We run a patrol service over forests, pipelines and power lines, and we build our own field equipment. When a patrol finds a fire or a cut-off crew, help often arrives hours later by road. We need an unmanned fixed-wing aircraft that watches for hours and, on another sortie, carries a soft container in a jettisonable cargo pod and lets it go over the site. Our own sewing room makes the containers to fit.

Two people unload it from a van at a paved or rolled strip, rig it and fly. It works in smoke, dust and light rain. The ground crew must be able to free the pod with all power off.

It carries our standard camera: 0.45 kg, 12 V, 10 W, a 100 mm flange with four screws on an 88 mm circle. The camera must see ahead and straight down.

The maker is a light-aircraft workshop with wood, sheet, machining, forming, laminating, printing and paint shops, and outside suppliers for castings, mouldings, springs, electronics and engines.

| Target or limit | Value |
|---|---|
| Volume | 30 a year |
| Take-off mass, by our permit | 100 kg at most |
| Load released in flight | 50 kg |
| Sortie with 50 kg | 50 km out and back |
| Patrol without cargo | 6 h |
| Dash speed | 180 km/h |
| Stall speed at 100 kg | 95 km/h at most |
| Manoeuvre load, light-aircraft standard | 3.8 g |
| Landing sink rate | 1.5 m/s |
| Span, for our hangar door | 4.7 m at most |
| Van space, taken apart | 3.2 × 1.3 × 1.3 m |
| Air temperature | −10 to 40 °C |

## Design

## What the two sorties demand

At 100 kg and 3.8 g the wing lifts 3,730 N. A landing at 1.5 m/s brings 100 × 1.5² / 2 = 112 J. The load is half the aircraft, so it must hang at the balance point, or the aircraft cannot be trimmed once it is gone.

Span 4.2 m with chords of 670 and 280 mm gives 2.06 m². At a lift coefficient of 1.5 the stall comes at 82 km/h.

| Choice | Taken | Alternative, and why it loses |
|---|---|---|
| Energy | Petrol twin | Batteries: 2.5 kW for 6 h is 15 kWh, or 75 kg at 0.2 kWh/kg |
| Propeller | At the nose | At the tail: 4 kg of engine 1.6 m behind the balance point needs 12 kg of nose ballast |
| Wing | Two panels on tubes | One piece: 4.2 m does not fit a 3.2 m van |
| Main legs | Under the wing roots, track 672 mm | On the belly: they stand in the way of the pod |
| Skins | Formed polycarbonate | Laminate: lighter, but 16 skins each means laying up 480 a year |

The last choice costs mass, and the check below shows it.

## An upper body that keeps flying

A plywood deck, two girders, frames and roof longerons form the beam that carries wing, engine and tail. The pod hangs below on two eye bolts, at x 487 and 1,382 mm from the spinner's tip, with the cargo centred near 930.

Each eye hangs on an 8 mm stainless pin. One servo draws both pins through a cross arm. Ten bent tabs guide the pod's rim home, and a pull knob on the right side turns the unpowered servo. A tunnel in the pod's front lets it fall past the nose wheel, which must be centred first.

## Wings that slide off

One panel's lift at 3.8 g puts about 1,400 N·m into the main joiner. A 45 × 4 tube in 7075 has a section modulus of 4,860 mm³ and sees 290 MPa, against a yield near 500. A 35 × 3 tube would see 630.

Outboard of the joiner, 775 N·m over 65 mm of depth gives each spar cap 12 kN, or about 150 MPa. Plywood webs and ribs carry the shear. The 1.2 mm skins would buckle between spar and nose, so foam webs cut them into clear panels of 42 mm or less there, and of up to 49 mm beyond the break rib, where the wing bends far less. Those of 42 mm buckle at 3.8 × (1.2/42)² = 0.31% strain.

A smaller rear joiner holds the twist. One M4 screw and one floating plug complete each wing joint.

## Legs that keep the propeller off the strip

The 812 mm propeller stands 150 mm clear. With only the nose gear fully compressed, 70 mm remains.

Each main leg has 55 mm of stroke on a 26 N/mm spring, which stores 48 J before the damper adds its part. With half of the 1,590 N wheel load as drag, the 30 × 2.5 tube sees 795 N × 317 mm / 1,370 mm³ = 184 MPa. The wheel's offset and the leg's splay bring that to about 200, against a yield near 500.

The nose spring stores 71 J. Drag at the nose axle loads the lower steering block with three times its size. The bay around it is closed only by screwed covers, so two 7075 plates join both blocks into one frame.

## What each axis needs and gets

Hinge moments use a coefficient of 0.01 per degree.

| Axis | Needs | Gets, rated |
|---|---|---|
| Flap, 33° at 110 km/h | 2.4 N·m | 3.8 |
| Aileron, 15° at 180 km/h | 1.0 N·m | 3.8 |
| Rudder, 25° at 180 km/h | 2.3 N·m | 3.8 |
| Stabilator, not stalled, 395 N at 2.2 mm from its pivot | 0.9 N·m | 3.8 |
| Nose steering, parked tyre sliding | 44% of 981 N × 0.7 × 25 mm = 7.6 N·m | 10.3 |
| Both latch pins, per g on a full pod | 532 N × 0.3 = 160 N | 440 N |

Flaps, ailerons and rudder turn on three point hinges each. The stabilator's tube runs in two polymer bushes. The engine drives the propeller directly with 17 N·m at 7,000 rpm, and a 20-inch pitch then advances 213 km/h.

## Pieces for thirty aircraft

At 30 a year, most flat parts come straight from the laser, and only skins, spinner and tank need forming tools of their own.

| Pieces | Material | Process | What it asks of the shape |
|---|---|---|---|
| Body, wing, fin, tail and pod skins | Polycarbonate, 1.0 to 1.5 mm | Vacuum forming, trimming | Halves that open at their seams |
| Frames, decks, girders, most ribs, webs | Plywood | Laser | Tabs, slots, halved joints |
| Skin webs | Foam, 6 mm | Laser | Slots from one edge |
| Control surfaces | Cedar | Routing | One flat face to lie on |
| Spar caps, leg ribs, side plates | 7075 | Laser; the ribs' dowel holes machined | Flat outlines |
| Leg tubes, housings, forks, blocks | 7075, 6061 | Turning, milling | Round bores, few set-ups |
| Tail stub, fin foot, servo frames | PA12 | Powder printing | Openings for the powder |
| Tank | HDPE | Rotational moulding | 25 mm corners |

Engine, servos, dampers, hinges, wheels, bearings, radios and autopilot are bought.

## Leads, hoses and fuel

Every servo has its own plug on one power board. Two 7.4 V, 15 Ah packs hold 222 Wh, or 8.9 h at 25 W. Ignition and avionics have packs of their own. The nose loom passes over the tank on the right, and the hoses run forward on the left. An anti-siphon valve keeps a hose that bursts ahead of the firewall from draining the tank.

## Building it and getting back in

Nose gear, engine and packs go onto the firewall first. Bulkhead, deck, frames and girders follow, then looms, and then the shells close. Each wing is built on its lower skin. The tank goes in from below, on its own screwed floor, just before the pod is hung.

With the pod off, the tank comes out the same way, after the front latch rod, and the packs slide out over the bulkhead's sill. The nose covers unscrew.

## Check against the brief

| Target | Verdict |
|---|---|
| 30 a year | Met: no process here needs more volume |
| 100 kg take-off | Met only by limiting fuel or load. The budget is 44 kg empty; the pieces add up to an estimated 49.4 |
| 50 kg released | Missed until the skins are lighter: the stabilator's balance weights alone use up the 0.6 kg left for fuel. Then to be tested, with the sewn container |
| 50 km out and back with 50 kg | Missed: 0.6 kg of fuel is left, and none once webs and weights are added; about 1.2 is needed. A full tank allows 41 kg, less what these add |
| 6 h patrol | To be tested: 9.5 kg of fuel allows 1.6 kg/h |
| 180 km/h | Missed until ailerons, rudder and stabilator are balanced against flutter; then to be tested |
| Stall 95 km/h | 82 calculated; to be tested |
| 3.8 g | To be tested: metal parts have margin, but skin strain is estimated at 0.30% against 0.31. The standard also asks for 1.5 times this load: the joiner then sees 435 MPa, but the skins buckle earlier, so the wing's strength with buckled skins has to be worked out |
| 1.5 m/s sink | To be tested: level on three wheels, the nose takes 50 J of 71 and each main leg 31 J of 48; landings on one or two wheels load a leg more. On two it gets up to 112 / 2 = 56 J, of which the damper must take 8; the damper's force and the landing on one wheel must be calculated first |
| Span | Met: 4.20 m of 4.7 |
| Van | To be tested: body, with its main joiner drawn out, 2.83 × 0.91 × 1.14 m and wings 1.94 m long fit one by one, but the legs stay on the wings, so packing them together must be tried |
| −10 to 40 °C, rain, dust | Missed in sun: it uses up the skins' margin, so the wings' foam webs must stand closer. Their spacing has to be worked out for a hot skin at 3.8 g, and costs some mass. The whole range, smoke, rain and dust are still to be tested |
| Camera | Met: under the right wing, 1.66 m out, on its 88 mm screw circle; it tilts from level to straight down, and with the video link takes 15 of 24 W at 12 V |
| Release without power | Knob fitted; pull to be tested |

Known weak spots:

- The nose wheel carries 44% of the weight, so the aircraft rotates late. The speed at which the stabilator lifts the nose, and the length of strip, must be calculated before the first flight; if they are too high, the main legs must move forward.
- An empty pod needs a 3 kg bag at its front, besides the 2.4 kg of fixed trim weights.
- The main legs leave with the wings, so the body needs a cradle. It isn't drawn yet, and rigging by two people must be tried with it.
- The control surfaces have no balance weights and need a flutter test. Before it, ailerons, rudder and stabilator must each get weights that balance them about the axis they turn on. These add mass too: about 0.7 kg × 70 mm / 55 mm = 0.9 kg for the stabilator, and nearly three times that in heavier trim weights, for which room in the nose must still be found.

Laminated skins are the way back toward the mass budget. They must replace the polycarbonate, in spite of the 480 lay-ups a year, and on the wings they need a foam core: a plain laminate of half the thickness would buckle between the webs at a quarter of the strain. The sortie with 50 kg allows 100 − 50 − 1.2 = 48.8 kg empty at most, webs and weights included, and less with a fuel reserve. Whether the skins save that much must be added up before their moulds are made; other parts must lose the rest.

The model that follows doesn't have these three changes yet. Closer webs and balanced control surfaces hold up its release for flight. The lighter skins hold up only the sortie with 50 kg.

design.py (build123d, millimetres) builds the pieces and their assembly, and ends with product, the parts list, where each made piece names the folder of its shop programs. Its other words: bodies: what moves as one, the first standing still; joins: how the copies of a body hold; joints: a tree, each at 0 in the pose drawn; stops: copies that meet at the end of a range; loops: pins that close a linkage; rolls: how it runs on the floor; springs: their two ends; cables: drawn only; order: each copy with the way it comes from, and how far; show: about six seconds of the product at work; along: threaded on before the wire is fixed; bends: pressed aside as the other moves; carries: the load of its use; yearly: how many are made in a year; spec: the ratings, loads, sizes and flows of such a product; drives: what moves each axis; tools: tool points with their payload; balances: it walks, flies, swims or balances; tolerances: datums, sizes and fits that matter, by piece. Part 1 of 6:

FILE: design.py
"""Fixed-wing patrol UAV with a jettisonable cargo pod. x runs aft from the spinner's tip, y to the right wing, z up from the floor."""

import functools
import math
from bisect import bisect
from collections import namedtuple

from build123d import *


LEFT, RIGHT = -1, 1
SIDES = (LEFT, RIGHT)
X, Y, Z = Vector(1, 0, 0), Vector(0, 1, 0), Vector(0, 0, 1)
BASE = (Align.CENTER, Align.CENTER, Align.MIN)
HUNG = (Align.CENTER, Align.CENTER, Align.MAX)
PLY, THICK_PLY = 6, 9
BOND, SEAM = 0.1, 0.15  # glue lines: between a skin and what it lies on, and between two halves
SLOT_PLAY = 0.2
PITCH = {3: 0.5, 4: 0.7, 5: 0.8, 6: 1, 8: 1.25, 10: 1.5, 12: 1, 16: 1.5}  # the last two are fine
THREAD_DEPTH = 13  # of the blind M5 threads
CLEAR = {3: 3.4, 4: 4.5, 5: 5.5, 6: 6.6, 8: 9, 10: 11}
COUNTERSINK = 11.2  # for ISO 10642 M5

NOSE_X, TAIL_X, SPLIT_Z = 352, 2490, 608
HULL_WALL, CROWN = 1.5, 3
SPINE_X, SPINE_Z, SPINE_END_Z = 1900, 764, 654  # the spine runs straight from here to the tail
HULL_WIDTH = [(NOSE_X, 150), (459, 154), (620, 163), (780, 168), (1500, 168), (1750, 149), (2000, 114), (2250, 77), (TAIL_X, 43)]
HULL_TOP = [(NOSE_X, 733), (459, 757), (620, 783), (780, 800), (1000, 815), (1250, 820), (1500, 807), (1700, 790), (1860, 771), (SPINE_X, SPINE_Z),
            (2195, 709), (TAIL_X, SPINE_END_Z)]
HULL_SHOULDER = [(NOSE_X, 30), (620, 44), (900, 50), (1500, 54), (1900, 50), (2250, 32), (TAIL_X, 16)]
HULL_BOTTOM = [(NOSE_X, 377), (620, 372), (790, 370), (808, 370), (828, 380), (850, 406), (878, 431), (925, 444), (990, 446), (1075, 438),
               (1156, 417), (1240, 386), (1300, 373), (1500, 383), (1750, 402), (2000, 437), (2250, 483), (TAIL_X, 535)]
HULL_BILGE = [(NOSE_X, 82), (620, 74), (790, 62), (900, 32), (1130, 32), (1300, 62), (1750, 62), (2000, 54), (2250, 42), (TAIL_X, 28)]
BULKHEAD_X = 450
CHIN_END = BULKHEAD_X + THICK_PLY
POD_X, POD_END, POD_RIM, CHIN_RIM = CHIN_END + 2, 2484, SPLIT_Z - 1, SPLIT_Z - SEAM
DECK_Z = 609
DECK_TOP = DECK_Z + PLY
FIREWALL_BACK = NOSE_X + THICK_PLY
FRAME_X = {"tank": 585, "spar": 992, "joiner": 1052, "bay": 1290, "latch": 1410, "aft": 1720, "fin": 2030, "rudder": 2300}
TAIL_FRAME_X = TAIL_X - PLY
FRAME_RAIL, TAB = 24, 30
GIRDER_Y, GIRDER_X, GIRDER_END = 150, FRAME_X["tank"] + PLY, FRAME_X["latch"]
GIRDER_TAB_Z = 690
LONGERON_Y, LONGERON_DEPTH, TAIL_LONGERON_Y, TAIL_LONGERON_DEPTH = 60, 22, 14, 16
BRACE_Z, BRACE, BRACE_CLEAT_Y = 696, (24, 224), 32
LONGERON_SEAT = BRACE_Z + PLY
SEAM_STRIP, SPINE_STRIP_END = (25, 0.5), FRAME_X["fin"] - 1  # the butt straps behind spine and keel
CLEAT_T, CLEAT_LEG, CLEAT_LENGTH, CLEAT_GAUGE, CLEAT_BEND = 1.5, 20, 34, 11, 1.5
RIVET_D, RIVET_PITCH, RIVET_HOLE, RIVET_GAP = 4, 20, 4.2, 0.1
TOP_CLEAT_X, ROOF_CLEAT_WIDTH = (374, 436, 866, 1069, 1254, 1388), 20  # their pairs of rivets stand across the roof
POD_TAB_X, POD_TAB_Z = (562, 789, 985, 1825, 2183), 624
POD_TAB_KNEE, POD_TAB_ANGLE, POD_TAB_LEAD = 15.5, 20, 20  # the tips lean in, and find a rim that is 7 aside
SIDE_CLEAT_Z = 572
FLOOR_CLEAT_Y = 44
SHELF_Z, NOSE_DECK_Z, NOSE_DECK_INNER, NOSE_DECK_HALF = 458, 560, 34, 126
OPENING_D, POST_HALF = 140, 22  # behind the engine

# Wing: NACA 4412, in its own frame from the root's leading edge
WING_X, WING_Y, WING_Z, SPAN = 790, 169, 712, 4200
PANEL = SPAN // 2 - WING_Y
ROOT_CHORD, TIP_CHORD, TIP_SETBACK = 670, 280, 15
CAMBER, CAMBER_AT, WING_THICK, EDGE_THICK = 0.04, 0.4, 0.12, 0.005
WING_WALL = 1.2
SPAR_AT, CAP_HALF, CAP_T = 0.3, 0.035, 2  # the first two are parts of the chord
REAR_SPAR_AT, SHROUD_AT, HINGE_AT, NOSE_RADIUS = 0.753, 0.77, 0.79, 0.0255
RIB_T, RIB_CHEEK, CHEEK_REACH = 5, 2, (0.245, 0.625)  # the two metal ribs that carry a leg, and the plates on the socket rib
RIBS = {"root": (3, RIB_T), "gear": (134, RIB_T), "socket": (417, 12), "flap": (780, PLY), "break": (1140, PLY), "outer": (1488, PLY),
        "tip": (PANEL - PLY, PLY)}
FIXED_END = sum(RIBS["gear"])
LAP_RISE, DOUBLER_END, NOSE_STRIP_AT = 0.018, 550, 0.025
SKIN_WEBS = dict(zip("ABCDEFGH", (0.08, 0.14, 0.205, 0.39, 0.445, 0.52, 0.595, 0.67)))  # parts of the chord
WEB_T, WEB_NECK, WEB_FLANGE, WEB_HOLE, WEB_HOLE_AT, WEB_HOLE_PITCH = 6, 4, 7, 44, 36, 54
WEB_STARTS = {"D": sum(RIBS["socket"]) + RIB_CHEEK + 1}  # the others run from the root
WEB_ENDS = {"B": "break", "D": "break", "F": "outer", "H": "outer"}  # and to the tip; out there the panels are narrower, and less strained
SOCKET_STRIP_X, SOCKET_STRIPS = 238, {"root": (sum(RIBS["root"]), RIBS["gear"][0]), "socket": (FIXED_END, 392)}
FLAP_SPAN, AILERON_SPAN = (FIXED_END + 6, 1148), (1153, PANEL)
FLAP_HINGES, AILERON_HINGES, FLAP_LINK, AILERON_LINK = (230, 700, 1070), (1210, 1560, 1860), 600, 1300
AILERON_DROOP, FLAP_DROOP = 15, 6
JOINER_D, JOINER_WALL, SOCKET_D, SOCKET_WALL, JOINER_AT = 45, 4, 48.3, 1.5, (235, 23)
SOCKET_LENGTH, JOINER_LEAD = sum(RIBS["socket"]) + RIB_CHEEK, 1
JOINER_HALF = WING_Y + SOCKET_LENGTH
REAR_JOINER_D, REAR_JOINER_WALL, REAR_JOINER_AT, ROOT_BUSH_D = 22, 3, (472, 18), 30
WING_PLUG_AT, WING_PLUG_D, RIB_GROMMET_AT, RIB_GROMMET_D, WING_SCREW_AT = (320, 24), 18, (311, 25), 25, 400
PLUG_GROMMET_D, GROMMET_LIP = 26, 1.5
IMAGER_AT, IMAGER_DROP, IMAGER_PCD, PITOT_AT = (108, 1491), 18, 88, (280, 480)
IMAGER_LEAD = (IMAGER_AT[0] + 34, IMAGER_AT[1] - 14)

# Fin, in its own frame: u aft along the spine, v square to it
FIN_WALL, FIN_FOOT, FIN_TOP_Z = 1.0, 0.2, 1136
FIN_EDGE, RUDDER_HINGE, RUDDER_EDGE = (141, 0.59), (378, 0.4), (523, 0.275)  # u at the spine, and its gain with v
DORSAL_LENGTH, DORSAL_HEIGHT, FLARE_WIDTH, FLARE_HEIGHT = 125, 92, 13, 60
FIN_HALF, FIN_TAPER, FIN_WEDGE, FIN_FLAT = 12.5, 0.008, 0.035, 0.62
FIN_SHROUD, FIN_POST_AHEAD, FIN_TUBE_AHEAD, FIN_TUBE_D, FIN_TUBE_WALL, FIN_TUBE_REACH = 8, 16, 126, 16, 1.5, (-181, 296)
FIN_RIB_AT, RUDDER_HINGES, RUDDER_LINK = (80, 280), (45, 250, 470), 150  # along the hinge
FIN_DOWEL_AHEAD, FIN_DOWEL_D, FIN_DOWEL_REACH, FIN_LEAD_AHEAD, RUDDER_GAP = 44, 10, (-130, FIN_RIB_AT[0] + PLY), 60, 4
FIN_PINS = ((FIN_TUBE_D, FIN_TUBE_AHEAD), (FIN_DOWEL_D, FIN_DOWEL_AHEAD))
FIN_BLOCK_DEPTH, FIN_FOOT_FROM, FIN_FOOT_HEIGHT, FIN_FOOT_WALL, FIN_LEAD_D = 20, 130, 20, 2.5, 8
FIN_NOSE_D, FIN_NOSE_FROM, FIN_NOSE_LENGTH = 6, 100, 390
CAP_TONGUE, CAP_GAP, RUDDER_CORNER, RUDDER_CORNER_ANGLE = (46, 16), 4, 12, 22

# Stabilator: NACA 0010, in its own frame about the pivot
PIVOT_X, PIVOT_Z, TAIL_DROOP = 2620, 625, 35
TAIL_CHORD, TAIL_LEAD, TAIL_THICK, TAIL_WALL = 287, 74, 0.1, 1.0
TAIL_HALF, TAIL_ROOT, TAIL_INNER, TAIL_NOTCH, TAIL_MID_RIB = 450, 114, 8, 22, 280
TAIL_TUBE_D, TAIL_TUBE_WALL, DRIVE_PIN_AT, TAIL_NOSE_D = 16, 1.5, 45, 4
STUB_HALF, STUB_RADIUS, STUB_NOSE, STUB_TIP_NOSE, STUB_WALL = 112, 17, 2398, 2528, 2
STUB_SCREWS = [(y, z) for y in (-28, 28) for z in (623, 641)]

# Servos and links
Servo = namedtuple("Servo", "case shaft below tab holes screw top lead")
SMALL = Servo((40, 20, 37), 10, 27, 2.5, (49, 10), 2.2, 18, (30, 0, 7))
LARGE = Servo((60, 30, 46), 15, 34, 3, (68, 16), 2.9, 22, (45, 0, -28))
SERVO_ARM, SHORT_ARM, ARM_T, BALL_HEIGHT, LINK, THROTTLE_LINK, LINK_END, LINK_SHANK = 32, 22, 4, 8, 80, 144, 12, 20
COVER_X, COVER_Z, COVER_T, COVER_SCREWS = (-30, 46), (-31, 25), 1.5, [(x, z) for x in (-25, 41) for z in (-25, 19)]
FRAME_LAP, FRAME_T, FRAME_WALL = 5, 3, 2
# A servo is screwed to two lugs on its hatch; rails lead from the lugs to the hatch's screws, and a cone at each screw takes up all play
HATCH_T, HATCH_LUG, HATCH_RAIL, HATCH_RAIL_Z, HATCH_CONE, ARM_SLOT = 2, (8.3, 10), 5, (-19, 12), (7, 1.5), (-19, 22)
# Where a foam web passes along a servo, how far behind the servo's middle its arch lies, and where that begins and ends beside the link
WEB_ARCHES = [((-26, 46), 12.3, (-72, 46)), ((-42, 58), 5, (-72, 46)), ((58, 80), 5, (-36, 10))]
HORN_HEIGHT, HORN_TONGUE, HORN_DEPTH = 20, (8, 42), 8

# Engine, propeller and spinner
THRUST_Z, PROP_RADIUS, PROP_ANGLE = 556, 406, 43
PROP_FRONT, PROP_HUB_T, PILOT_D, HUB_PCD, BOLT_HOLE = 91, 28, 10, 32, 5.2
PROP_BACK = PROP_FRONT + PROP_HUB_T
# Radius, chord, thickness and angle of a 32 x 20 inch blade, which advances 210 km/h at 7,000 rpm
BLADE = [(0, 66, 42, 0), (20, 62, 38, 5), (40, 54, 27, 15), (60, 52, 19, 22), (85, 55, 15, 24), (120, 60, 12, 25), (170, 61, 9.5, 24),
         (230, 56, 7.5, 19.5), (290, 47, 6, 15.5), (345, 36, 4.5, 13), (385, 25, 3.5, 12), (PROP_RADIUS, 17, 3, 11.5)]
SPINNER_D, SPINNER_WALL, SPINNER_TIP, SPINNER_BASE, SPINNER_HOLE = 127, 1.5, 3, 127, 5.3
SPINNER_SLOT, SPINNER_SLOT_CORNER = 56, 10
BACKPLATE_LIP, BACKPLATE_GROOVE = (2, 4), 4  # the lip's wall and height, and the width of the groove inside it
BACKPLATE_T, BACKPLATE_SHOULDER, CLAMP_T, CLAMP_D, CLAMP_PILOT = 3, 2, 6, 46, 4
HUB_X = PROP_BACK + BACKPLATE_T
CYLINDER_X, CYLINDER_STAGGER, ENGINE_BACK = 239, 23, 323
MOUNT_T, MOUNT_BOLTS, CASE_BOLTS = 8, (100, 150), (56, 56)
STANDOFF = NOSE_X - ENGINE_BACK - MOUNT_T
CARB_X, CARB_Y, CARB_FACE, CARB_NIPPLE, THROTTLE_LEVER, THROTTLE_TRAVEL = 268, -66, -100, (-76, 10), 24, 75
THROTTLE_SERVO, STEERING_SERVO_Y = (412, -58), 80
EXHAUST_FACE, EXHAUST_PORT, EXHAUST_SCREW, SILENCER_AT, CARB_SCREW = 42, 63, 11, (85, 80), 16
IGNITION_BOX, IGNITION_AT, IGNITION_SCREWS, IGNITION_EAR = (75, 44, 30), (100, 537), 87, 2

# Landing gear
MAIN_X, MAIN_Y, MAIN_Z, SPLAY, LEG_TRAVEL = 1326, 245, 703, 6.5, 55  # the seat of a main leg under the wing
SLIDING_FIT, SLIP = 0.04, 0.05  # a tube is turned so far under its bushes' size, and is f7 with its coat; a socket is so far over that size
LEG_D, LEG_WALL, LEG_TOP, LEG_END, GUIDE_AT, GUIDE_D, SPRING_SEAT, SEAT_PIN = 30, 2.5, 58, 510, 134, 6, 227, 245
HOUSING_LENGTH, HOUSING_BARREL, HOUSING_PCD, HOUSING_FLANGE, BUSH_D, BUSH_LENGTH, BUSH_SEATS = 158, 44, 56, (68, 8), 34, 15, (73, 100)
# The lower bush lies at the end of a sleeve, 209 from the upper one: with half the wheel's load as drag, friction is half of that load at most.
SLEEVE_END, SLEEVE_WALL, SLEEVE_BUSH_D, WIPER_T = 285, 1.5, 32, 3
LEG_DAMPER, DAMPER_FLANGE, BUMPER_T = (14, 150), (24, 3), 5
SHOE_D, SHOE_TOP, SHOE_END, SHOE_BOLT, SHOE_FLAT, SHOE_FACES = 35, 455, 566, 483, 522, (-12, 7)
FORK_SCREWS = [(y, t) for y in (-8, 8) for t in (535, 555)]
FORK_WIDTH, FORK_GAP, CHEEK, WHEEL_OFFSET, AXLE_AT = 28, 28, 6, 18, 647
MAIN_WHEEL_D, NOSE_WHEEL_D, WHEEL_WIDTH = 125, 110, 24
GEAR_PLATE, GEAR_PLATE_Z, GEAR_SPAN = 72, (1, 11), (sum(RIBS["root"]), RIBS["gear"][0])
GEAR_END, GEAR_POCKET = (17, 20), (36, 13)  # the top and the length of its thick ends; the pocket in its pad
# Two dowels in each rib take the 477 N m of a landing, with 4.7 kN or 94 MPa each; the screws only draw rib and plate together
RIB_DOWELS, RIB_SCREWS = ([(side * x, (GEAR_PLATE_Z[0] + GEAR_END[0]) / 2) for side in SIDES] for x in (28, 9))
RIB_DOWEL, DOWEL_PRESS, DOWEL_SLIP, RIB_THREAD = (8, 20), 7.97, 8.02, 9
STEER_X, STEER_D, STEER_WALL, STEER_END, STEER_BUSH_D = 401, 24, 3, 248, 27
BLOCK_Z, BLOCK_T, BLOCK_HALF, BLOCK_SCREW = (386, 556.5), 20, 20, 11
BLOCK_FLANK, SIDE_PLATE, SIDE_SCREW, SIDE_SCREW_HOLE, SIDE_KEY_HOLE = 27.5, (50, 2), 17, 5.3, 14
NOSE_TRAVEL, STEER_LEVER, STEER_LOCK, STOP_AT, STOP_D = 50, 36, 30, 24, 6
NOSE_LEG_D, NOSE_LEG_TOP, NOSE_LEG_END, NOSE_LEG_BOLT, KNEE_Z, KNEE_FLAT, KNEE_TRAVEL = 28, 288, 122, 266, 135, 162, 15
NOSE_AXLE, STRUT_EYE, STRUT_TOP, ROCKER_T = (25, -80), (-38, 21), (-34, 231), 5  # axle and eye from the knee, the top from the leg's axis

# Pod, tank and avionics
LATCH_FACES = (CHIN_END, FRAME_X["latch"])  # the pins point at these walls, and draw back toward each other
LATCH_AHEAD, LATCH_Z, LATCH_TRAVEL, LATCH_PIN_D, LATCH_LINK, LATCH_SCREWS = 28, 589, 24, 8, 46, (-13.5, 19.5)
LATCH_X = (LATCH_FACES[0] + LATCH_AHEAD, LATCH_FACES[1] - LATCH_AHEAD)
# One servo draws both pins at once with 440 N (625 at its peak), against 160 N of friction for each g on a full pod
LATCH_SERVO_X, LATCH_ARM, RELEASE_ARM, RELEASE_Z = 1028, 16, 28, 626
LATCH_SWING = math.degrees(math.asin(LATCH_TRAVEL / 2 / LATCH_ARM))
RELEASE_X = LATCH_SERVO_X - RELEASE_ARM * math.cos(math.radians(LATCH_SWING))
BEAM, BEAM_TOP, BEARER = (40, 20), 562, (56, 15)
# The full container fills the bay from wall to wall, about x 930; the straps hold it down, and hold a smaller one between the ribs
POD_BULKHEAD_X, POD_FORMER_X, RAIL_TOP, RAIL_WIDTH = LATCH_X[1] + BEAM[0] // 2, 2000, 574, 28
POD_RIB_X = {"nose": 610, "front": 770, "middle": 930, "arch": 1080, "rear": 1240}
# The pod falls past the back of the centred nose wheel, which reaches 20 under it. By the time that the tunnel's top gets there, the air has taken the pod 27 aft
TUNNEL_X, TUNNEL_D, TUNNEL_TOP, TUNNEL_WALL, TUNNEL_FLANGE = POD_X + PLY, 44, 505, 1.5, 10
CARGO_STRAPS, CARGO_STRAP_Y, CARGO_STRAP_WIDTH = (575, 700, 870, 990, 1160), 148, 25
TANK_X, TANK, TANK_RADIUS, TANK_WALL, TANK_STRAPS, TANK_NECK = 612, (376, 294, 138), 25, 3, (720, 905), (-50, 680)
# The tank is strapped to a floor of its own, screwed into the deck. With the pod and the front latch rod off, both come out downward
TANK_BAY, TANK_BAY_CORNER, TANK_FLOOR_PLAY = (GIRDER_X, FRAME_X["spar"]), 25, 0.3
TANK_FLOOR_X, TANK_FLOOR_WINDOWS, TANK_FLOOR_WINDOW_HALF = sum(TANK_BAY) / 2, ((607, 695), (745, 880), (930, 976)), 114
HAND_HOLE, NECK_WAY_HALF, NECK_WAY_CORNER = (524, 572), 72, 4  # ahead of the tank, for its stopper and hoses
FLOOR_BEARER, FLOOR_SCREW_SPANS, FLOOR_SCREW_HOLE = (540, 15, 15), (460, 500), 4.8
FLOOR_DOWEL, FLOOR_DOWEL_SPAN, FLOOR_DOWEL_HOLE, FLOOR_DOWEL_SLOT = (6, 20), 320, 6.1, (8, 6.3)
FLOOR_BEARER_Y = (TANK[1] - FLOOR_BEARER[1]) / 2
VENT_AT, VENT_HOLE, VENT_RISE, VENT_DIP = (680, -100), 12, 8, 6  # the vent dips under the roof, which leaves 0.55 L of air over 13.2 L of fuel
FUEL_HOSE, VENT_HOSE, BARB, BARB_LENGTH, CLIP_WIDTH, CLIP_T = 5, 9, 4, 10, 5, 0.6  # bores of 3 and 6
TRAY_X, TRAY, TRAY_T, TRAY_Z, TRAY_MOUNTS = 1174, (200, 250), 3, 591, (160, 226)
BOARD, BOARD_AT, BOARD_HOLES, BOARD_T, BOARD_RISE = (150, 90), (1174, 50), (140, 80), 1.6, 8
BATTERY, BATTERY_X, BATTERY_Y = (75, 44, 65), 410, {"ignition battery": -100, "avionics battery": -54, "battery 2": 54, "battery 1": 100}
FUSE_HOLDER, FUSE_X, FUSE_Y = (34, 14, 16), 381, {"ignition battery": -112, "avionics battery": -39, "battery 2": 60, "battery 1": 100}
LOOM_Y, LOOM_Z, LOOM_CLAMP_X = (84, 121), 770, (690, 810)  # over the tank
SWITCH_AT, MASTER_AT, CHARGE_AT = (1450, 665), (540, 700), (540, 660)
# With the pod gone and the tank dry, the trim weights keep the centre of gravity ahead of x 945; the neutral point lies at x 980.
# An empty pod flies with a 3 kg bag under its first strap
TRIM_D, TRIM_LENGTH, TRIM_AT, TEE_NUT_D, KEY_HOLE = 60, 55, [(side * 94, 427) for side in SIDES], 7.5, 12


def sin(degrees):
    return math.sin(math.radians(degrees))


def cos(degrees):
    return math.cos(math.radians(degrees))


def tan(degrees):
    return math.tan(math.radians(degrees))


def steps(start, end, count):
    return [start + (end - start) * k / count for k in range(count + 1)]


def fair(rows, x, column=1):
    """The value at x on a smooth curve that passes through the rows and never overshoots them."""
    xs, vs = [r[0] for r in rows], [r[column] for r in rows]
    rates = [(d - c) / (b - a) for a, b, c, d in zip(xs, xs[1:], vs, vs[1:])]
    inner = [2 * p * q / (p + q) if p * q > 0 else 0 for p, q in zip(rates, rates[1:])]
    slopes = [(3 * rates[0] - inner[0]) / 2, *inner, (3 * rates[-1] - inner[-1]) / 2]
    if not xs[0] < x < xs[-1]:
        k = 0 if x <= xs[0] else -1
        return vs[k] + slopes[k] * (x - xs[k])
    k = bisect(xs, x) - 1
    h = xs[k + 1] - xs[k]
    t = (x - xs[k]) / h
    return (1 + 2 * t) * (1 - t) ** 2 * vs[k] + t * (1 - t) ** 2 * h * slopes[k] + t * t * (3 - 2 * t) * vs[k + 1] + t * t * (t - 1) * h * slopes[k + 1]


def rise(rows, x):
    return fair(rows, x + 0.5) - fair(rows, x - 0.5)


def square_to(way, axis):
    return (Vector(way) - axis * Vector(way).dot(axis)).normalized()


def place(origin, z_dir=Z, x_dir=None):
    z_dir = Vector(z_dir).normalized()
    return Plane(origin, square_to((X if abs(z_dir.X) < 0.9 else Y) if x_dir is None else x_dir, z_dir), z_dir).location


def centred(origin, x_dir, y_dir, thickness):
    """Places a flat piece with its middle plane through origin."""
    normal = Vector(x_dir).cross(Vector(y_dir)).normalized()
    return place(Vector(origin) - normal * thickness / 2, normal, x_dir)


def point(location, *at):
    return (location * Pos(*at)).position


def way(location, direction):
    return point(location, direction) - location.position


def box_between(x, y, z, mode=Mode.ADD):
    with Locations((min(x), min(y), min(z))):
        Box(abs(x[1] - x[0]), abs(y[1] - y[0]), abs(z[1] - z[0]), align=Align.MIN, mode=mode)


def rod(d, start, end, mode=Mode.ADD):
    run = Vector(end) - Vector(start)
    with Locations(place(start, run)):
        Cylinder(d / 2, run.length, align=BASE, mode=mode)


def bore(d, start, end):
    rod(d, start, end, Mode.SUBTRACT)


def blind_tapped(d, start, direction, depth):
    """A blind thread, with its tap drill three pitches deeper."""
    start, core = Vector(start), round(d - PITCH[d], 1)
    bore(d, start, start + direction * depth)
    bore(core, start, start + direction * (depth + 3 * PITCH[d]))


def patch(x, y, radius=0, mode=Mode.SUBTRACT):
    """A rectangle between two ranges in the open sketch."""
    with Locations((sum(x) / 2, sum(y) / 2)):
        if radius:
            RectangleRounded(abs(x[1] - x[0]), abs(y[1] - y[0]), radius, mode=mode)
        else:
            Rectangle(abs(x[1] - x[0]), abs(y[1] - y[0]), mode=mode)


def holes(d, *spots):
    with Locations(*spots):
        Circle(d / 2, mode=Mode.SUBTRACT)


def grid(across, along):
    return [(a * across / 2, b * along / 2) for a in SIDES for b in SIDES]


def circle_of(pcd, count, start=0):
    return [(pcd / 2 * cos(start + 360 * k / count), pcd / 2 * sin(start + 360 * k / count)) for k in range(count)]


def polygon(corners, radius=0):
    """A face through corners; radius rounds them all."""
    area = sum(a[0] * b[1] - a[1] * b[0] for a, b in zip(corners, [*corners[1:], corners[0]]))
    with BuildSketch(mode=Mode.PRIVATE) as outline:
        Polygon(*(corners if area > 0 else corners[::-1]), align=None)
        if radius:
            fillet(outline.vertices(), radius)
    return outline.sketch


def turned(profile):
    """A solid about z from (radius, z) corners."""
    with BuildPart(mode=Mode.PRIVATE) as piece:
        revolve(Plane.XZ * polygon(profile), Axis.Z)
    return piece.part


def tube(d, inside, length):
    with BuildPart() as piece:
        with BuildSketch():
            Circle(d / 2)
            if inside:
                holes(inside, (0, 0))
        extrude(amount=length)
    return piece.part


def smooth(points):
    return Edge.make_spline([Vector(p) for p in points], parameters=[float(k) for k in range(len(points))])


def crescent(outer, inner):
    """A closed wire between two rows of points."""
    return Wire([smooth(outer), Edge.make_line(outer[-1], inner[-1]), smooth(inner[::-1]), Edge.make_line(inner[0], outer[0])])


def skin_section(*rows):
    """Between a skin's outside and inside, which start at its seam on z = 0."""
    return crescent(*([(*row[0][:2], math.copysign(SEAM / 2, row[1][2])), *row[1:]] for row in rows))


def beside(curve, s, distance, lean=None):
    """The point at a distance to the left of curve(s); lean is how the curve shifts from one section to the next."""
    (x, z), (xa, za), (xb, zb) = curve(s), curve(max(s - 1e-4, 0)), curve(s + 1e-4)
    length = math.hypot(xb - xa, zb - za)
    nx, nz = ((za - zb) / length, (xb - xa) / length) if s else (-1, 0)
    distance *= math.hypot(1, nx * lean[0] + nz * lean[1]) if lean else 1
    return x + nx * distance, z + nz * distance


def half_thickness(at, thick, edge):
    """NACA four-digit thickness at a part of the chord, with a trailing edge that is edge thick."""
    return 5 * thick * (0.2969 * math.sqrt(at) - 0.126 * at - 0.3516 * at ** 2 + 0.2843 * at ** 3 - 0.1036 * at ** 4) + at * edge / 2


# ---------------------------------------------------------------- fuselage shells

def hull_corner(x, up, inset=0):
    """Half a section's top (up = 1) or bottom (-1): the seam, the corner's start, middle and end, as (y, z)."""
    line, corner = (HULL_TOP, HULL_SHOULDER) if up > 0 else (HULL_BOTTOM, HULL_BILGE)
    half = fair(HULL_WIDTH, x) - inset * math.hypot(1, rise(HULL_WIDTH, x))
    seam = fair(line, x) - up * inset * math.hypot(1, rise(line, x))
    radius = fair(corner, x) - inset
    y, z = half - radius, seam - up * ((half - radius) * tan(CROWN) + radius / cos(CROWN))
    return [(0, seam), *((y + radius * sin(a), z + up * radius * cos(a)) for a in (CROWN, 45, 90))]


def hull_half(x, inset=0):
    return hull_corner(x, 1, inset)[3][0]


def hull_roof(x, y, inset=0):
    (_, seam), start, _, (half, z) = hull_corner(x, 1, inset)
    radius = fair(HULL_SHOULDER, x) - inset
    return seam - abs(y) * tan(CROWN) if abs(y) <= start[0] else z + math.sqrt(radius ** 2 - (abs(y) - half + radius) ** 2)


def hull_edges(x, up, rim, side, inset, short=SEAM / 2):
    corner = hull_corner(x, up, inset)
    seam, start, middle, end, edge = (Vector(x, side * y, z) for y, z in ((short, corner[0][1]), *corner[1:], (corner[3][0], rim)))
    return [Edge.make_line(seam, start), Edge.make_three_point_arc(start, middle, end), Edge.make_line(end, edge)]


def hull_shell(stations, up, rim, side):
    sections = []
    for x in stations:
        outer, inner = hull_edges(x, up, rim, side, 0), hull_edges(x, up, rim, side, HULL_WALL)
        sections.append(Wire([*outer, Edge.make_line(outer[2] @ 1, inner[2] @ 1), *inner[::-1], Edge.make_line(inner[0] @ 0, outer[0] @ 0)]))
    return Solid.make_loft(sections)


CHIN_STATIONS = steps(NOSE_X, CHIN_END, 3)
BODY_STATIONS = [*CHIN_STATIONS[:-1], *steps(CHIN_END, TAIL_X - SEAM / 2, 46)]
POD_STATIONS = [POD_X, 475, 500, 530, 570, 620, 665, 705, 740, 765, 783, 796, *range(806, 880, 8), 890, 905, 925, 950, *range(975, 1351, 25), 1380,
                1415, 1455, *steps(1500, POD_END, 18)]


def on_side(x, z, side):
    """A point on the inside of the fuselage's side, and the way out there."""
    return Vector(x, side * hull_half(x, HULL_WALL), z), Vector(-rise(HULL_WIDTH, x), side, 0).normalized()


def on_roof(x, y):
    return Vector(x, y, hull_roof(x, y, HULL_WALL)), Vector(-rise(HULL_TOP, x), math.copysign(tan(CROWN), y), 1).normalized()


def on_floor(x, y):
    return Vector(x, y, hull_corner(x, -1, HULL_WALL)[0][1] + abs(y) * tan(CROWN)), Vector(rise(HULL_BOTTOM, x),
            math.copysign(tan(CROWN), y), -1).normalized()


def cleat_at(spot, normal, off_web):
    """A cleat whose riveted leg lies on a skin, with its other leg against a web that faces off_web."""
    across = square_to(off_web, normal)
    heel = spot - across * (CLEAT_GAUGE - max(0, CLEAT_LEG * normal.dot(off_web))) - normal * RIVET_GAP
    return place(heel, normal, across.cross(normal))


def body_cleats(side):
    gauge = side * (LONGERON_Y + THICK_PLY + CLEAT_GAUGE)
    return [cleat_at(*on_roof(x, gauge), Y * side) for x in TOP_CLEAT_X]


def chin_cleats(side):
    return [cleat_at(*on_side(FIREWALL_BACK + CLEAT_GAUGE, SIDE_CLEAT_Z, side), X),
            cleat_at(*on_side(BULKHEAD_X - CLEAT_GAUGE, SIDE_CLEAT_Z, side), -X),
            cleat_at(*on_side((FIREWALL_BACK + BULKHEAD_X) / 2, SHELF_Z + PLY + CLEAT_GAUGE, side), Z),
            cleat_at(*on_floor(FIREWALL_BACK + CLEAT_GAUGE, side * FLOOR_CLEAT_Y), X)]


def firewall_cleats(side):
    """One stands on the firewall's brace, beside the longeron, and one hangs under it."""
    return [place((FIREWALL_BACK, side * (LONGERON_Y + THICK_PLY + SLOT_PLAY + CLEAT_LENGTH / 2), LONGERON_SEAT), -X, -Y),
            place((FIREWALL_BACK, side * BRACE_CLEAT_Y, BRACE_Z), -X, Y)]


def edge_rivets(side):
    """Through the firewall and the cleat at its side."""
    spots = [point(chin_cleats(side)[0], end * RIVET_PITCH / 2, CLEAT_T / 2, -CLEAT_GAUGE) for end in SIDES]
    return [place((NOSE_X, spot.Y, spot.Z), -X) for spot in spots]


def pod_tabs(side):
    spots = [on_side(x, POD_TAB_Z, side) for x in POD_TAB_X]
    return [place(spot - normal * (RIVET_GAP + CLEAT_T), normal, Z.cross(normal)) for spot, normal in spots]


def cleat_rivets(cleats, grip):
    return [cleat * Pos(end * RIVET_PITCH / 2, CLEAT_GAUGE, grip - CLEAT_T) for cleat in cleats for end in SIDES]


ROOF_GAUGES = (CLEAT_GAUGE, CLEAT_GAUGE + RIVET_PITCH)
SKIN_GRIP, FIREWALL_GRIP, EDGE_GRIP = CLEAT_T + RIVET_GAP + HULL_WALL, CLEAT_T + THICK_PLY, 11


def body_rivets(side):
    roof = [cleat * Pos(0, y, SKIN_GRIP - CLEAT_T) for cleat in body_cleats(side) for y in ROOF_GAUGES]
    return roof + [tab * Pos(end * RIVET_PITCH / 2, 0, SKIN_GRIP) for tab in pod_tabs(side) for end in SIDES]


def in_wing(side, x, y, z):
    return Vector(WING_X + x, side * (WING_Y + y), WING_Z + z)


# Switches, charge socket and hand release lie on the inside of the right shell
SWITCH, MASTER, CHARGE, RELEASE = (place(*on_side(*at, RIGHT)) for at in (SWITCH_AT, MASTER_AT, CHARGE_AT, (RELEASE_X, RELEASE_Z)))


def body_holes(side):
    """The holes of an upper shell: diameter, a point outside, and the way in."""
    found = [(RIVET_HOLE, rivet.position, way(rivet, -Z)) for rivet in body_rivets(side)]
    root = [(SOCKET_D + 0.7, JOINER_AT), (ROOT_BUSH_D + 0.5, REAR_JOINER_AT), (WING_PLUG_D + 0.5, WING_PLUG_AT)]
    found += [(d, in_wing(side, x, -1, z), Y * -side) for d, (x, z) in root]
    found += [(d, point(ALONG_HINGE, -ahead, -ahead * RUDDER_HINGE[1], 0), way(ALONG_HINGE, -Y))
              for d, ahead in (*((d + 0.5, ahead) for d, ahead in FIN_PINS), (FIN_LEAD_D, FIN_LEAD_AHEAD))]
    panel = [(6.2, SWITCH), (12.2, MASTER), (16.2, CHARGE), (GROMMET_D, RELEASE)] * (side == RIGHT)
    return found + [(d, point(at, 0, 0, HULL_WALL), way(at, -Z)) for d, at in panel]


def chin_holes(side):
    found = [(RIVET_HOLE, rivet.position, way(rivet, -Z)) for rivet in cleat_rivets(chin_cleats(side), SKIN_GRIP)]
    found += [(VENT_OUT_HOLE, point(OVERFLOW, 0, 0, HULL_WALL), way(OVERFLOW, -Z))] * (side == RIGHT)
    return found + [(STEER_D + 2, Vector(STEER_X, 0, fair(HULL_BOTTOM, STEER_X)), Z)]


def holed_shell(shell, found):
    with BuildPart() as piece:
        add(shell)
        add([Solid.make_cylinder(d / 2, 2 * d, Plane(at - inward * d, z_dir=inward)) for d, at, inward in found], mode=Mode.SUBTRACT)
    return piece.part


def make_left_shell():
    return holed_shell(hull_shell(BODY_STATIONS, 1, SPLIT_Z, LEFT), body_holes(LEFT))


def make_right_shell():
    return holed_shell(hull_shell(BODY_STATIONS, 1, SPLIT_Z, RIGHT), body_holes(RIGHT))


def make_left_chin():
    return holed_shell(hull_shell(CHIN_STATIONS, -1, CHIN_RIM, LEFT), chin_holes(LEFT))


def make_right_chin():
    return holed_shell(hull_shell(CHIN_STATIONS, -1, CHIN_RIM, RIGHT), chin_holes(RIGHT))


POD_HOLES = [(TUNNEL_D, Vector(TUNNEL_X, 0, fair(HULL_BOTTOM, TUNNEL_X)), Z)]


def pod_shell(side):
    return holed_shell(hull_shell(POD_STATIONS, -1, POD_RIM, side), POD_HOLES)


def make_left_pod_shell():
    return pod_shell(LEFT)


def make_right_pod_shell():
    return pod_shell(RIGHT)


def seam_strip(stations, up, span):
    """A butt strap, bonded behind the seam of two half shells"""
    half, sections = SEAM_STRIP[0] / 2, []
    for x in stations:
        seam = hull_corner(x, up, HULL_WALL)[0][1]
        outer, inner = ([(x, y, seam - up * ((BOND + depth) * math.hypot(1, rise(HULL_TOP if up > 0 else HULL_BOTTOM, x)) + abs(y) * tan(CROWN)))
                         for y in (-half, 0, half)] for depth in (0, SEAM_STRIP[1]))
        sections.append(Wire.make_polygon([*outer, *inner[::-1]]))
    with BuildPart() as piece:
        add(Solid.make_loft(sections))
        box_between(span, (-2 * half, 2 * half), (0, FIN_TOP_Z), Mode.INTERSECT)
    return piece.part


def make_spine_strip():
    return seam_strip(BODY_STATIONS, 1, (FIREWALL_BACK + 1, SPINE_STRIP_END))


def make_keel_strip():
    return seam_strip(POD_STATIONS, -1, (TUNNEL_X + TUNNEL_D / 2 + TUNNEL_WALL + 1, POD_END - PLY - 1))


# ---------------------------------------------------------------- fuselage frames; these are drawn across (y) and up (z)

def hull_section(x, thickness, top=None, bottom=None, inset=HULL_WALL + BOND):
    """The room inside the fuselage for a flat frame from x aft; top or bottom cut it off level."""
    ends = []
    for up, level in ((1, top), (-1, bottom)):
        faces = [hull_corner(at, up, inset) for at in (x, x + thickness)]
        half, seam = min(f[3][0] for f in faces), up * min(up * f[0][1] for f in faces)
        radius = max(max(fair(HULL_SHOULDER if up > 0 else HULL_BILGE, at) for at in (x, x + thickness)) - inset, 8)
        y, z = half - radius, seam - up * ((half - radius) * tan(CROWN) + radius / cos(CROWN))
        ends.append([(0, level), (half, level)] if level else [(0, seam),
                *((y + radius * sin(a), z + up * radius * cos(a)) for a in (CROWN, 45, 90))])
    with BuildSketch(mode=Mode.PRIVATE) as section:
        with BuildLine():
            for end in ends:
                Line(*end[:2])
                if len(end) > 2:
                    ThreePointArc(*end[1:])
            Line(ends[0][-1], ends[1][-1])
            mirror(about=Plane.YZ)
        make_face()
    return section.sketch


def strip_notch(x, thickness, up):
    half = SEAM_STRIP[0] / 2 + 0.5
    seat = min(up * hull_corner(at, up, HULL_WALL + 2 * BOND + SEAM_STRIP[1])[0][1] for at in (x, x + thickness)) - half * tan(CROWN)
    patch((-half, half), (up * seat, up * (seat + 20)))


Longeron = namedtuple("Longeron", "y thickness depth")
FRONT_PAIR, TAIL_PAIR = Longeron(LONGERON_Y, THICK_PLY, LONGERON_DEPTH), Longeron(TAIL_LONGERON_Y, PLY, TAIL_LONGERON_DEPTH)


def longeron_top(x, pair):
    return hull_roof(x, pair.y + pair.thickness, HULL_WALL + BOND)


def longeron_notches(x, thickness, pair):
    seat = min(longeron_top(x, pair), longeron_top(x + thickness, pair)) - pair.depth
    for side in SIDES:
        patch((side * (pair.y - SLOT_PLAY / 2), side * (pair.y + pair.thickness + SLOT_PLAY / 2)), (seat, seat + 60))


def deck_tab_y(x):
    return [side * min(round(hull_half(x) * 0.6), 95) for side in SIDES]


def frame(name):
    x = FRAME_X[name]
    between_girders = GIRDER_X < x < GIRDER_END
    half = min(hull_half(x + PLY, HULL_WALL), GIRDER_Y) - FRAME_RAIL * (1 if x < SPINE_X else 0.7)
    sill = DECK_TOP + (42 if name == "latch" else 14)
    roof = min(hull_roof(x, 0), hull_roof(x + PLY, 0)) - (LONGERON_DEPTH + 18 if x < SPINE_X else TAIL_LONGERON_DEPTH + 14)
    with BuildPart() as piece:
        with BuildSketch() as outline:
            add(hull_section(x, PLY, bottom=DECK_TOP))
            if between_girders:
                patch((-GIRDER_Y, GIRDER_Y), (DECK_Z, 900), mode=Mode.INTERSECT)
                patch((-GIRDER_Y - PLY, GIRDER_Y + PLY), (GIRDER_TAB_Z - TAB / 2, GIRDER_TAB_Z + TAB / 2), mode=Mode.ADD)
            for y in deck_tab_y(x):
                patch((y - TAB / 2, y + TAB / 2), (DECK_Z, DECK_TOP), mode=Mode.ADD)
            patch((-half, half), (sill, roof), 14)
            if x < SPINE_STRIP_END:
                strip_notch(x, PLY, 1)
            if x < SPINE_X:
                longeron_notches(x, PLY, FRONT_PAIR)
            if x >= GIRDER_END:
                longeron_notches(x, PLY, TAIL_PAIR)
            if name == "tank":
                patch((83, 126), (752, 800), 4)  # the nose loom passes over the tank
                patch((-NECK_WAY_HALF, NECK_WAY_HALF), (DECK_Z, sill + PLY))  # the tank's neck goes down through the sill
                fillet([outline.vertices().sort_by_distance((side * NECK_WAY_HALF, sill))[0] for side in SIDES], NECK_WAY_CORNER)
        extrude(amount=PLY)
    return piece.part


def make_tank_frame():
    return frame("tank")


def make_spar_frame():
    return frame("spar")


def make_joiner_frame():
    return frame("joiner")


def make_bay_frame():
    return frame("bay")


def make_latch_frame():
    return frame("latch")


def make_aft_frame():
    return frame("aft")


def make_fin_frame():
    return frame("fin")


def make_rudder_frame():
    return frame("rudder")


def make_tail_frame():
    with BuildPart() as piece:
        with BuildSketch():
            add(hull_section(TAIL_FRAME_X, PLY, bottom=SPLIT_Z, inset=HULL_WALL + 0.02))
            holes(CLEAR[4], *STUB_SCREWS)
            patch((-17, 17), (DECK_TOP + 1, 640), 5)
        extrude(amount=PLY)
    return piece.part

VALVE_AT, FILLER_AT, VENT_DROP, VENT_OUT, VENT_OUT_HOLE = (-78, 612), (-132, 656), (436, -136), 50, 12
DRAINS = [*((side * 94, BRACE_Z - 4) for side in SIDES), (-FILLER_AT[0], FILLER_AT[1])]
THROTTLE_ROD_Y, THROTTLE_ROD_Z = CARB_Y - 22, NOSE_DECK_Z + PLY + SMALL.top + BALL_HEIGHT / 2
BULKHEAD_TAB, GROMMET_D = 80, 8
BLOCK_SCREWS = [(side * BLOCK_SCREW, z + BLOCK_T / 2) for z in BLOCK_Z for side in SIDES]
IGNITION_SPOTS = [(IGNITION_AT[0], IGNITION_AT[1] + end * IGNITION_SCREWS / 2) for end in SIDES]


OVERFLOW = place(*on_floor(VENT_DROP[0], VENT_OUT))


def firewall_rivets(side):
    return cleat_rivets(firewall_cleats(side), FIREWALL_GRIP)


def make_firewall():
    with BuildPart() as piece:
        with BuildSketch():
            add(hull_section(NOSE_X, THICK_PLY))
            holes(OPENING_D, (0, THRUST_Z))
            # A post across the opening carries the upper steering block
            patch((-POST_HALF, POST_HALF), (THRUST_Z - OPENING_D / 2, THRUST_Z + OPENING_D / 2), mode=Mode.ADD)
            holes(CLEAR[6], *[(y, THRUST_Z + z) for y, z in grid(*MOUNT_BOLTS)])
            holes(CLEAR[5], *BLOCK_SCREWS)
            holes(CLEAR[4], *IGNITION_SPOTS, *DRAINS)
            holes(RIVET_HOLE, *[(r.position.Y, r.position.Z) for side in SIDES for r in (*firewall_rivets(side), *edge_rivets(side))])
            holes(GROMMET_D, FILLER_AT)
            holes(GROMMET_D + SLOT_PLAY, VALVE_AT)
            holes(TEE_NUT_D, *TRIM_AT)
            with Locations((THROTTLE_ROD_Y, THROTTLE_ROD_Z)):
                SlotOverall(20, 10, mode=Mode.SUBTRACT)
        extrude(amount=THICK_PLY)
    return piece.part


def make_firewall_brace():
    """Stiffens the firewall above the engine, and carries the ends of the longerons."""
    with BuildPart() as piece:
        Box(*BRACE, PLY, align=(Align.MIN, Align.CENTER, Align.MIN))
    return piece.part


def make_trim_weight():
    return tube(TRIM_D, CLEAR[6], TRIM_LENGTH)


def make_bulkhead():
    with BuildPart() as piece:
        with BuildSketch():
            add(hull_section(BULKHEAD_X, THICK_PLY))
            strip_notch(BULKHEAD_X, THICK_PLY, 1)
            longeron_notches(BULKHEAD_X, THICK_PLY, FRONT_PAIR)
            patch((-128, 128), (SHELF_Z + PLY, NOSE_DECK_Z - 16), 6)  # the sill is flush with the shelf: the batteries slide out this way
            holes(KEY_HOLE, *TRIM_AT)  # for the key of the trim screws
            patch((-70, 70), (BLOCK_Z[0] + BLOCK_T + 8, SHELF_Z - 16), 12)
            patch((-126, 126), (654, 714), 14)
            for y in (-BULKHEAD_TAB, BULKHEAD_TAB):
                patch((y - (TAB + SLOT_PLAY) / 2, y + (TAB + SLOT_PLAY) / 2), (NOSE_DECK_Z - 2 * SLOT_PLAY, NOSE_DECK_Z + PLY))
        extrude(amount=THICK_PLY)
        with Locations(*[(y, z, THICK_PLY) for y, z in BLOCK_SCREWS]):  # the heads lie flush, for the pod drops past them
            CounterSinkHole(CLEAR[5] / 2, COUNTERSINK / 2, counter_sink_angle=90)
    return piece.part


def servo_cut_out(name):
    """The pocket and pilot holes of a servo that stands in a deck, or hangs in it."""
    servo, size = LINKS[name].servo, LINKS[name].size
    centre, along = point(servo, size.shaft, 0, 0), way(servo, X)
    with Locations(Location((centre.X, centre.Y), math.degrees(math.atan2(along.Y, along.X)))):
        Rectangle(size.case[0] + 0.6, size.case[1] + 0.6, mode=Mode.SUBTRACT)
        holes(round(0.75 * size.screw, 1), *grid(*size.holes))


LEAD_DROP = (379, 389)  # where the packs' leads and charge leads go down


def servo_deck(side):
    """From firewall to bulkhead, beside the upper steering block."""
    patch((FIREWALL_BACK, BULKHEAD_X), (side * NOSE_DECK_INNER, side * NOSE_DECK_HALF), mode=Mode.ADD)
    patch((BULKHEAD_X, CHIN_END), (side * BULKHEAD_TAB - TAB / 2, side * BULKHEAD_TAB + TAB / 2), mode=Mode.ADD)


def make_nose_deck():
    with BuildPart() as piece:
        with BuildSketch():
            servo_deck(LEFT)
            outer, inner = FUSE_Y["ignition battery"], FUSE_Y["avionics battery"]
            for width in ((outer - 4, outer + 4), (inner - 4, 0)):  # cable ways
                patch((LEAD_DROP[0] - 5, LEAD_DROP[1] + 5), width, 3)
            servo_cut_out("throttle")
        extrude(amount=PLY)
    return piece.part


def make_steering_deck():
    with BuildPart() as piece:
        with BuildSketch():
            servo_deck(RIGHT)
            patch((390, 434), (NOSE_DECK_HALF - 8, NOSE_DECK_HALF + 12), 4, Mode.ADD)
            patch((LEAD_DROP[0] - 7, LEAD_DROP[1] + 3), (0, 108), 4)  # cable way
            servo_cut_out("steering")
        extrude(amount=PLY)
    return piece.part


STRAP_WIDTH, STRAP_T = 20, 1
PACK_INNER, PACK_OUTER = BATTERY_Y["battery 2"] - BATTERY[1] / 2, BATTERY_Y["battery 1"] + BATTERY[1] / 2


def strap_slots(x, edges):
    for y, out in zip(edges, SIDES):
        patch((x - (STRAP_WIDTH + SLOT_PLAY) / 2, x + (STRAP_WIDTH + SLOT_PLAY) / 2), (y, y + out * PLY))


def make_battery_shelf():
    with BuildPart() as piece:
        with BuildSketch():
            add(polygon([(x, side * (hull_half(x, HULL_WALL) - 0.6))
                         for side, ends in ((LEFT, (FIREWALL_BACK, BULKHEAD_X)), (RIGHT, (BULKHEAD_X, FIREWALL_BACK))) for x in ends]))
            patch((STEER_X - 27, STEER_X + 27), (-PACK_INNER, PACK_INNER), 6)  # for the nose spring, its collar and the straps
            holes(VENT_HOSE + 3, VENT_DROP)
            strap_slots(BATTERY_X, (-PACK_OUTER, PACK_OUTER))
        extrude(amount=PLY)
    return piece.part


FLOOR_SCREWS = [(TANK_FLOOR_X + x, y) for span in FLOOR_SCREW_SPANS for x, y in grid(span, 2 * FLOOR_BEARER_Y)]


def make_main_deck():
    stations = steps(CHIN_END, TAIL_FRAME_X, 40)
    with BuildPart() as piece:
        with BuildSketch() as outline:
            with BuildLine():
                for side in SIDES:
                    Spline(*[(x, side * hull_half(x, HULL_WALL + BOND)) for x in stations])
                for x in (CHIN_END, TAIL_FRAME_X):
                    Line(*[(x, side * hull_half(x, HULL_WALL + BOND)) for side in SIDES])
            make_face()
            for side in SIDES:
                for tab in pod_tabs(side):
                    with Locations(Location((tab.position.X, tab.position.Y), side * math.degrees(math.atan(rise(HULL_WIDTH, tab.position.X))))):
                        patch((-CLEAT_LENGTH / 2 - 0.2, CLEAT_LENGTH / 2 + 0.2), (0, side * 10))
            for x in FRAME_X.values():
                for y in deck_tab_y(x):
                    patch((x - SLOT_PLAY / 2, x + PLY + SLOT_PLAY / 2), (y - (TAB + SLOT_PLAY) / 2, y + (TAB + SLOT_PLAY) / 2))
            holes(CLEAR[5], *[(point(latch, x, 0, 0).X, 0) for latch in LATCHES for x in LATCH_SCREWS])
            servo_cut_out("front latch")
            patch((RELEASE_X - 7.5, RELEASE_X + 3.5), (64, 122), 4)  # for the wire of the hand release
            for span, half in ((HAND_HOLE, 120), ((TRAY_X - 95, TRAY_X + 95), 100), ((1440, 1570), 125),
                               ((1750, 1900), 98), ((2095, 2145), 62), ((2190, 2280), 46), ((2330, 2465), 28)):
                patch(span, (-half, half), 18)
            for span, width in (((1302, 1348), (-88, 125)), ((1590, 1698), (-15, 122)), ((1660, 1698), (-122, -25)), ((1920, 2010), (-20, 85))):
                patch(span, width, 18)
            patch(TANK_BAY, (-GIRDER_Y, GIRDER_Y), TANK_BAY_CORNER)
            patch((HAND_HOLE[1], TANK_BAY[0]), (-NECK_WAY_HALF, NECK_WAY_HALF))
            fillet([outline.vertices().sort_by_distance((HAND_HOLE[1], side * NECK_WAY_HALF))[0] for side in SIDES], NECK_WAY_CORNER)
            holes(CLEAR[4], *[(TRAY_X + x, y) for x, y in grid(*TRAY_MOUNTS)], *FLOOR_SCREWS)
        extrude(amount=PLY)
        for d, ahead in FIN_PINS:
            bore(d + SLOT_PLAY, *[fin_pin_at(ahead, z) - Z * DECK_Z for z in (DECK_TOP + 8, DECK_Z - 8)])
    return piece.part


def make_girder():
    """A side of the gantry, drawn along x and up."""
    top = [(x, hull_roof(x, GIRDER_Y + PLY, HULL_WALL + BOND + 0.3)) for x in steps(GIRDER_X, GIRDER_END, 16)]
    with BuildPart() as piece:
        with BuildSketch():
            with BuildLine():
                Spline(*top)
                Polyline(top[-1], (GIRDER_END, DECK_TOP), (GIRDER_X, DECK_TOP), top[0])
            make_face()
            for d, (x, z) in ((SOCKET_D, JOINER_AT), (ROOT_BUSH_D, REAR_JOINER_AT), (WING_PLUG_D, WING_PLUG_AT)):
                holes(d + SLOT_PLAY, (WING_X + x, WING_Z + z))
            holes(8, (RELEASE_X, RELEASE_Z - 1))
            for name in ("spar", "joiner", "bay"):
                patch((FRAME_X[name] - SLOT_PLAY / 2, FRAME_X[name] + PLY + SLOT_PLAY / 2),
                      (GIRDER_TAB_Z - (TAB + SLOT_PLAY) / 2, GIRDER_TAB_Z + (TAB + SLOT_PLAY) / 2))
            for span, roof in (((615, 700), 725), ((740, 885), 748), ((922, 972), 748), ((1080, 1268), 700), ((1316, 1386), 755)):
                patch(span, (DECK_TOP + 22, roof), 20)
        extrude(amount=PLY)
    return piece.part


def make_longeron():
    end = FRAME_X["aft"] + PLY
    top = [(x, longeron_top(x, FRONT_PAIR)) for x in steps(FIREWALL_BACK, end, 32)]
    under = [(x, longeron_top(x, FRONT_PAIR) - LONGERON_DEPTH) for x in steps(BULKHEAD_X, end, 30)]
    with BuildPart() as piece:
        with BuildSketch():
            with BuildLine():
                Spline(*top)
                Line(top[-1], under[-1])
                Spline(*under)
                Polyline(under[0], (BULKHEAD_X - 5, LONGERON_SEAT + 16), (FIREWALL_BACK + 30, LONGERON_SEAT), (FIREWALL_BACK, LONGERON_SEAT), top[0])
            make_face()
        extrude(amount=THICK_PLY)
    return piece.part


def make_tail_longeron():
    """A pair of them takes the tail's load along the roof, and overlaps the front pair by one bay."""
    top = [(x, longeron_top(x, TAIL_PAIR)) for x in steps(GIRDER_END, TAIL_FRAME_X, 54)]
    with BuildPart() as piece:
        extrude(Face(crescent(top, [(x, z - TAIL_LONGERON_DEPTH) for x, z in top])), PLY, dir=Z)
    return piece.part


def cleat_angle(leg, length):
    with BuildPart(mode=Mode.PRIVATE) as angle:
        with BuildSketch(Plane.YZ) as section:
            Polygon((0, 0), (0, -CLEAT_LEG), (CLEAT_T, -CLEAT_LEG), (CLEAT_T, -CLEAT_T), (leg, -CLEAT_T), (leg, 0), align=None)
            fillet(section.vertices().sort_by_distance((CLEAT_T, -CLEAT_T))[0], CLEAT_BEND)
            fillet(section.vertices().sort_by_distance((0, 0))[0], CLEAT_BEND + CLEAT_T)
        extrude(amount=length / 2, both=True)
    return angle.part


def make_cleat():
    with BuildPart() as piece:
        add(cleat_angle(CLEAT_LEG, CLEAT_LENGTH))
        with Locations(*[(end * RIVET_PITCH / 2, CLEAT_GAUGE) for end in SIDES]):
            Hole(RIVET_HOLE / 2)
        for end in SIDES:
            bore(RIVET_HOLE, *[(end * RIVET_PITCH / 2, y, -CLEAT_GAUGE) for y in (0, CLEAT_T)])
    return piece.part


def make_roof_cleat():
    """Its short leg is bonded to a longeron."""
    with BuildPart() as piece:
        add(cleat_angle(CLEAT_LEG + RIVET_PITCH, ROOF_CLEAT_WIDTH))
        with Locations(*[(0, y) for y in ROOF_GAUGES]):
            Hole(RIVET_HOLE / 2)
    return piece.part


def tab_root():
    with BuildSketch(mode=Mode.PRIVATE) as root:
        patch((-CLEAT_LENGTH / 2, CLEAT_LENGTH / 2), (-POD_TAB_KNEE, CLEAT_LEG - CLEAT_GAUGE), mode=Mode.ADD)
        fillet(root.vertices().group_by(Axis.Y)[-1], 3)
        holes(RIVET_HOLE, *[(end * RIVET_PITCH / 2, 0) for end in SIDES])
    return root.sketch


def tab_tip():
    half = CLEAT_LENGTH / 2
    with BuildSketch(mode=Mode.PRIVATE) as tip:
        add(polygon([(-half, 0), (-half, -10), (-8, -POD_TAB_LEAD), (8, -POD_TAB_LEAD), (half, -10), (half, 0)]))
        fillet(tip.vertices().filter_by_position(Axis.Y, -POD_TAB_LEAD, -1), 3)
    return tip.sketch
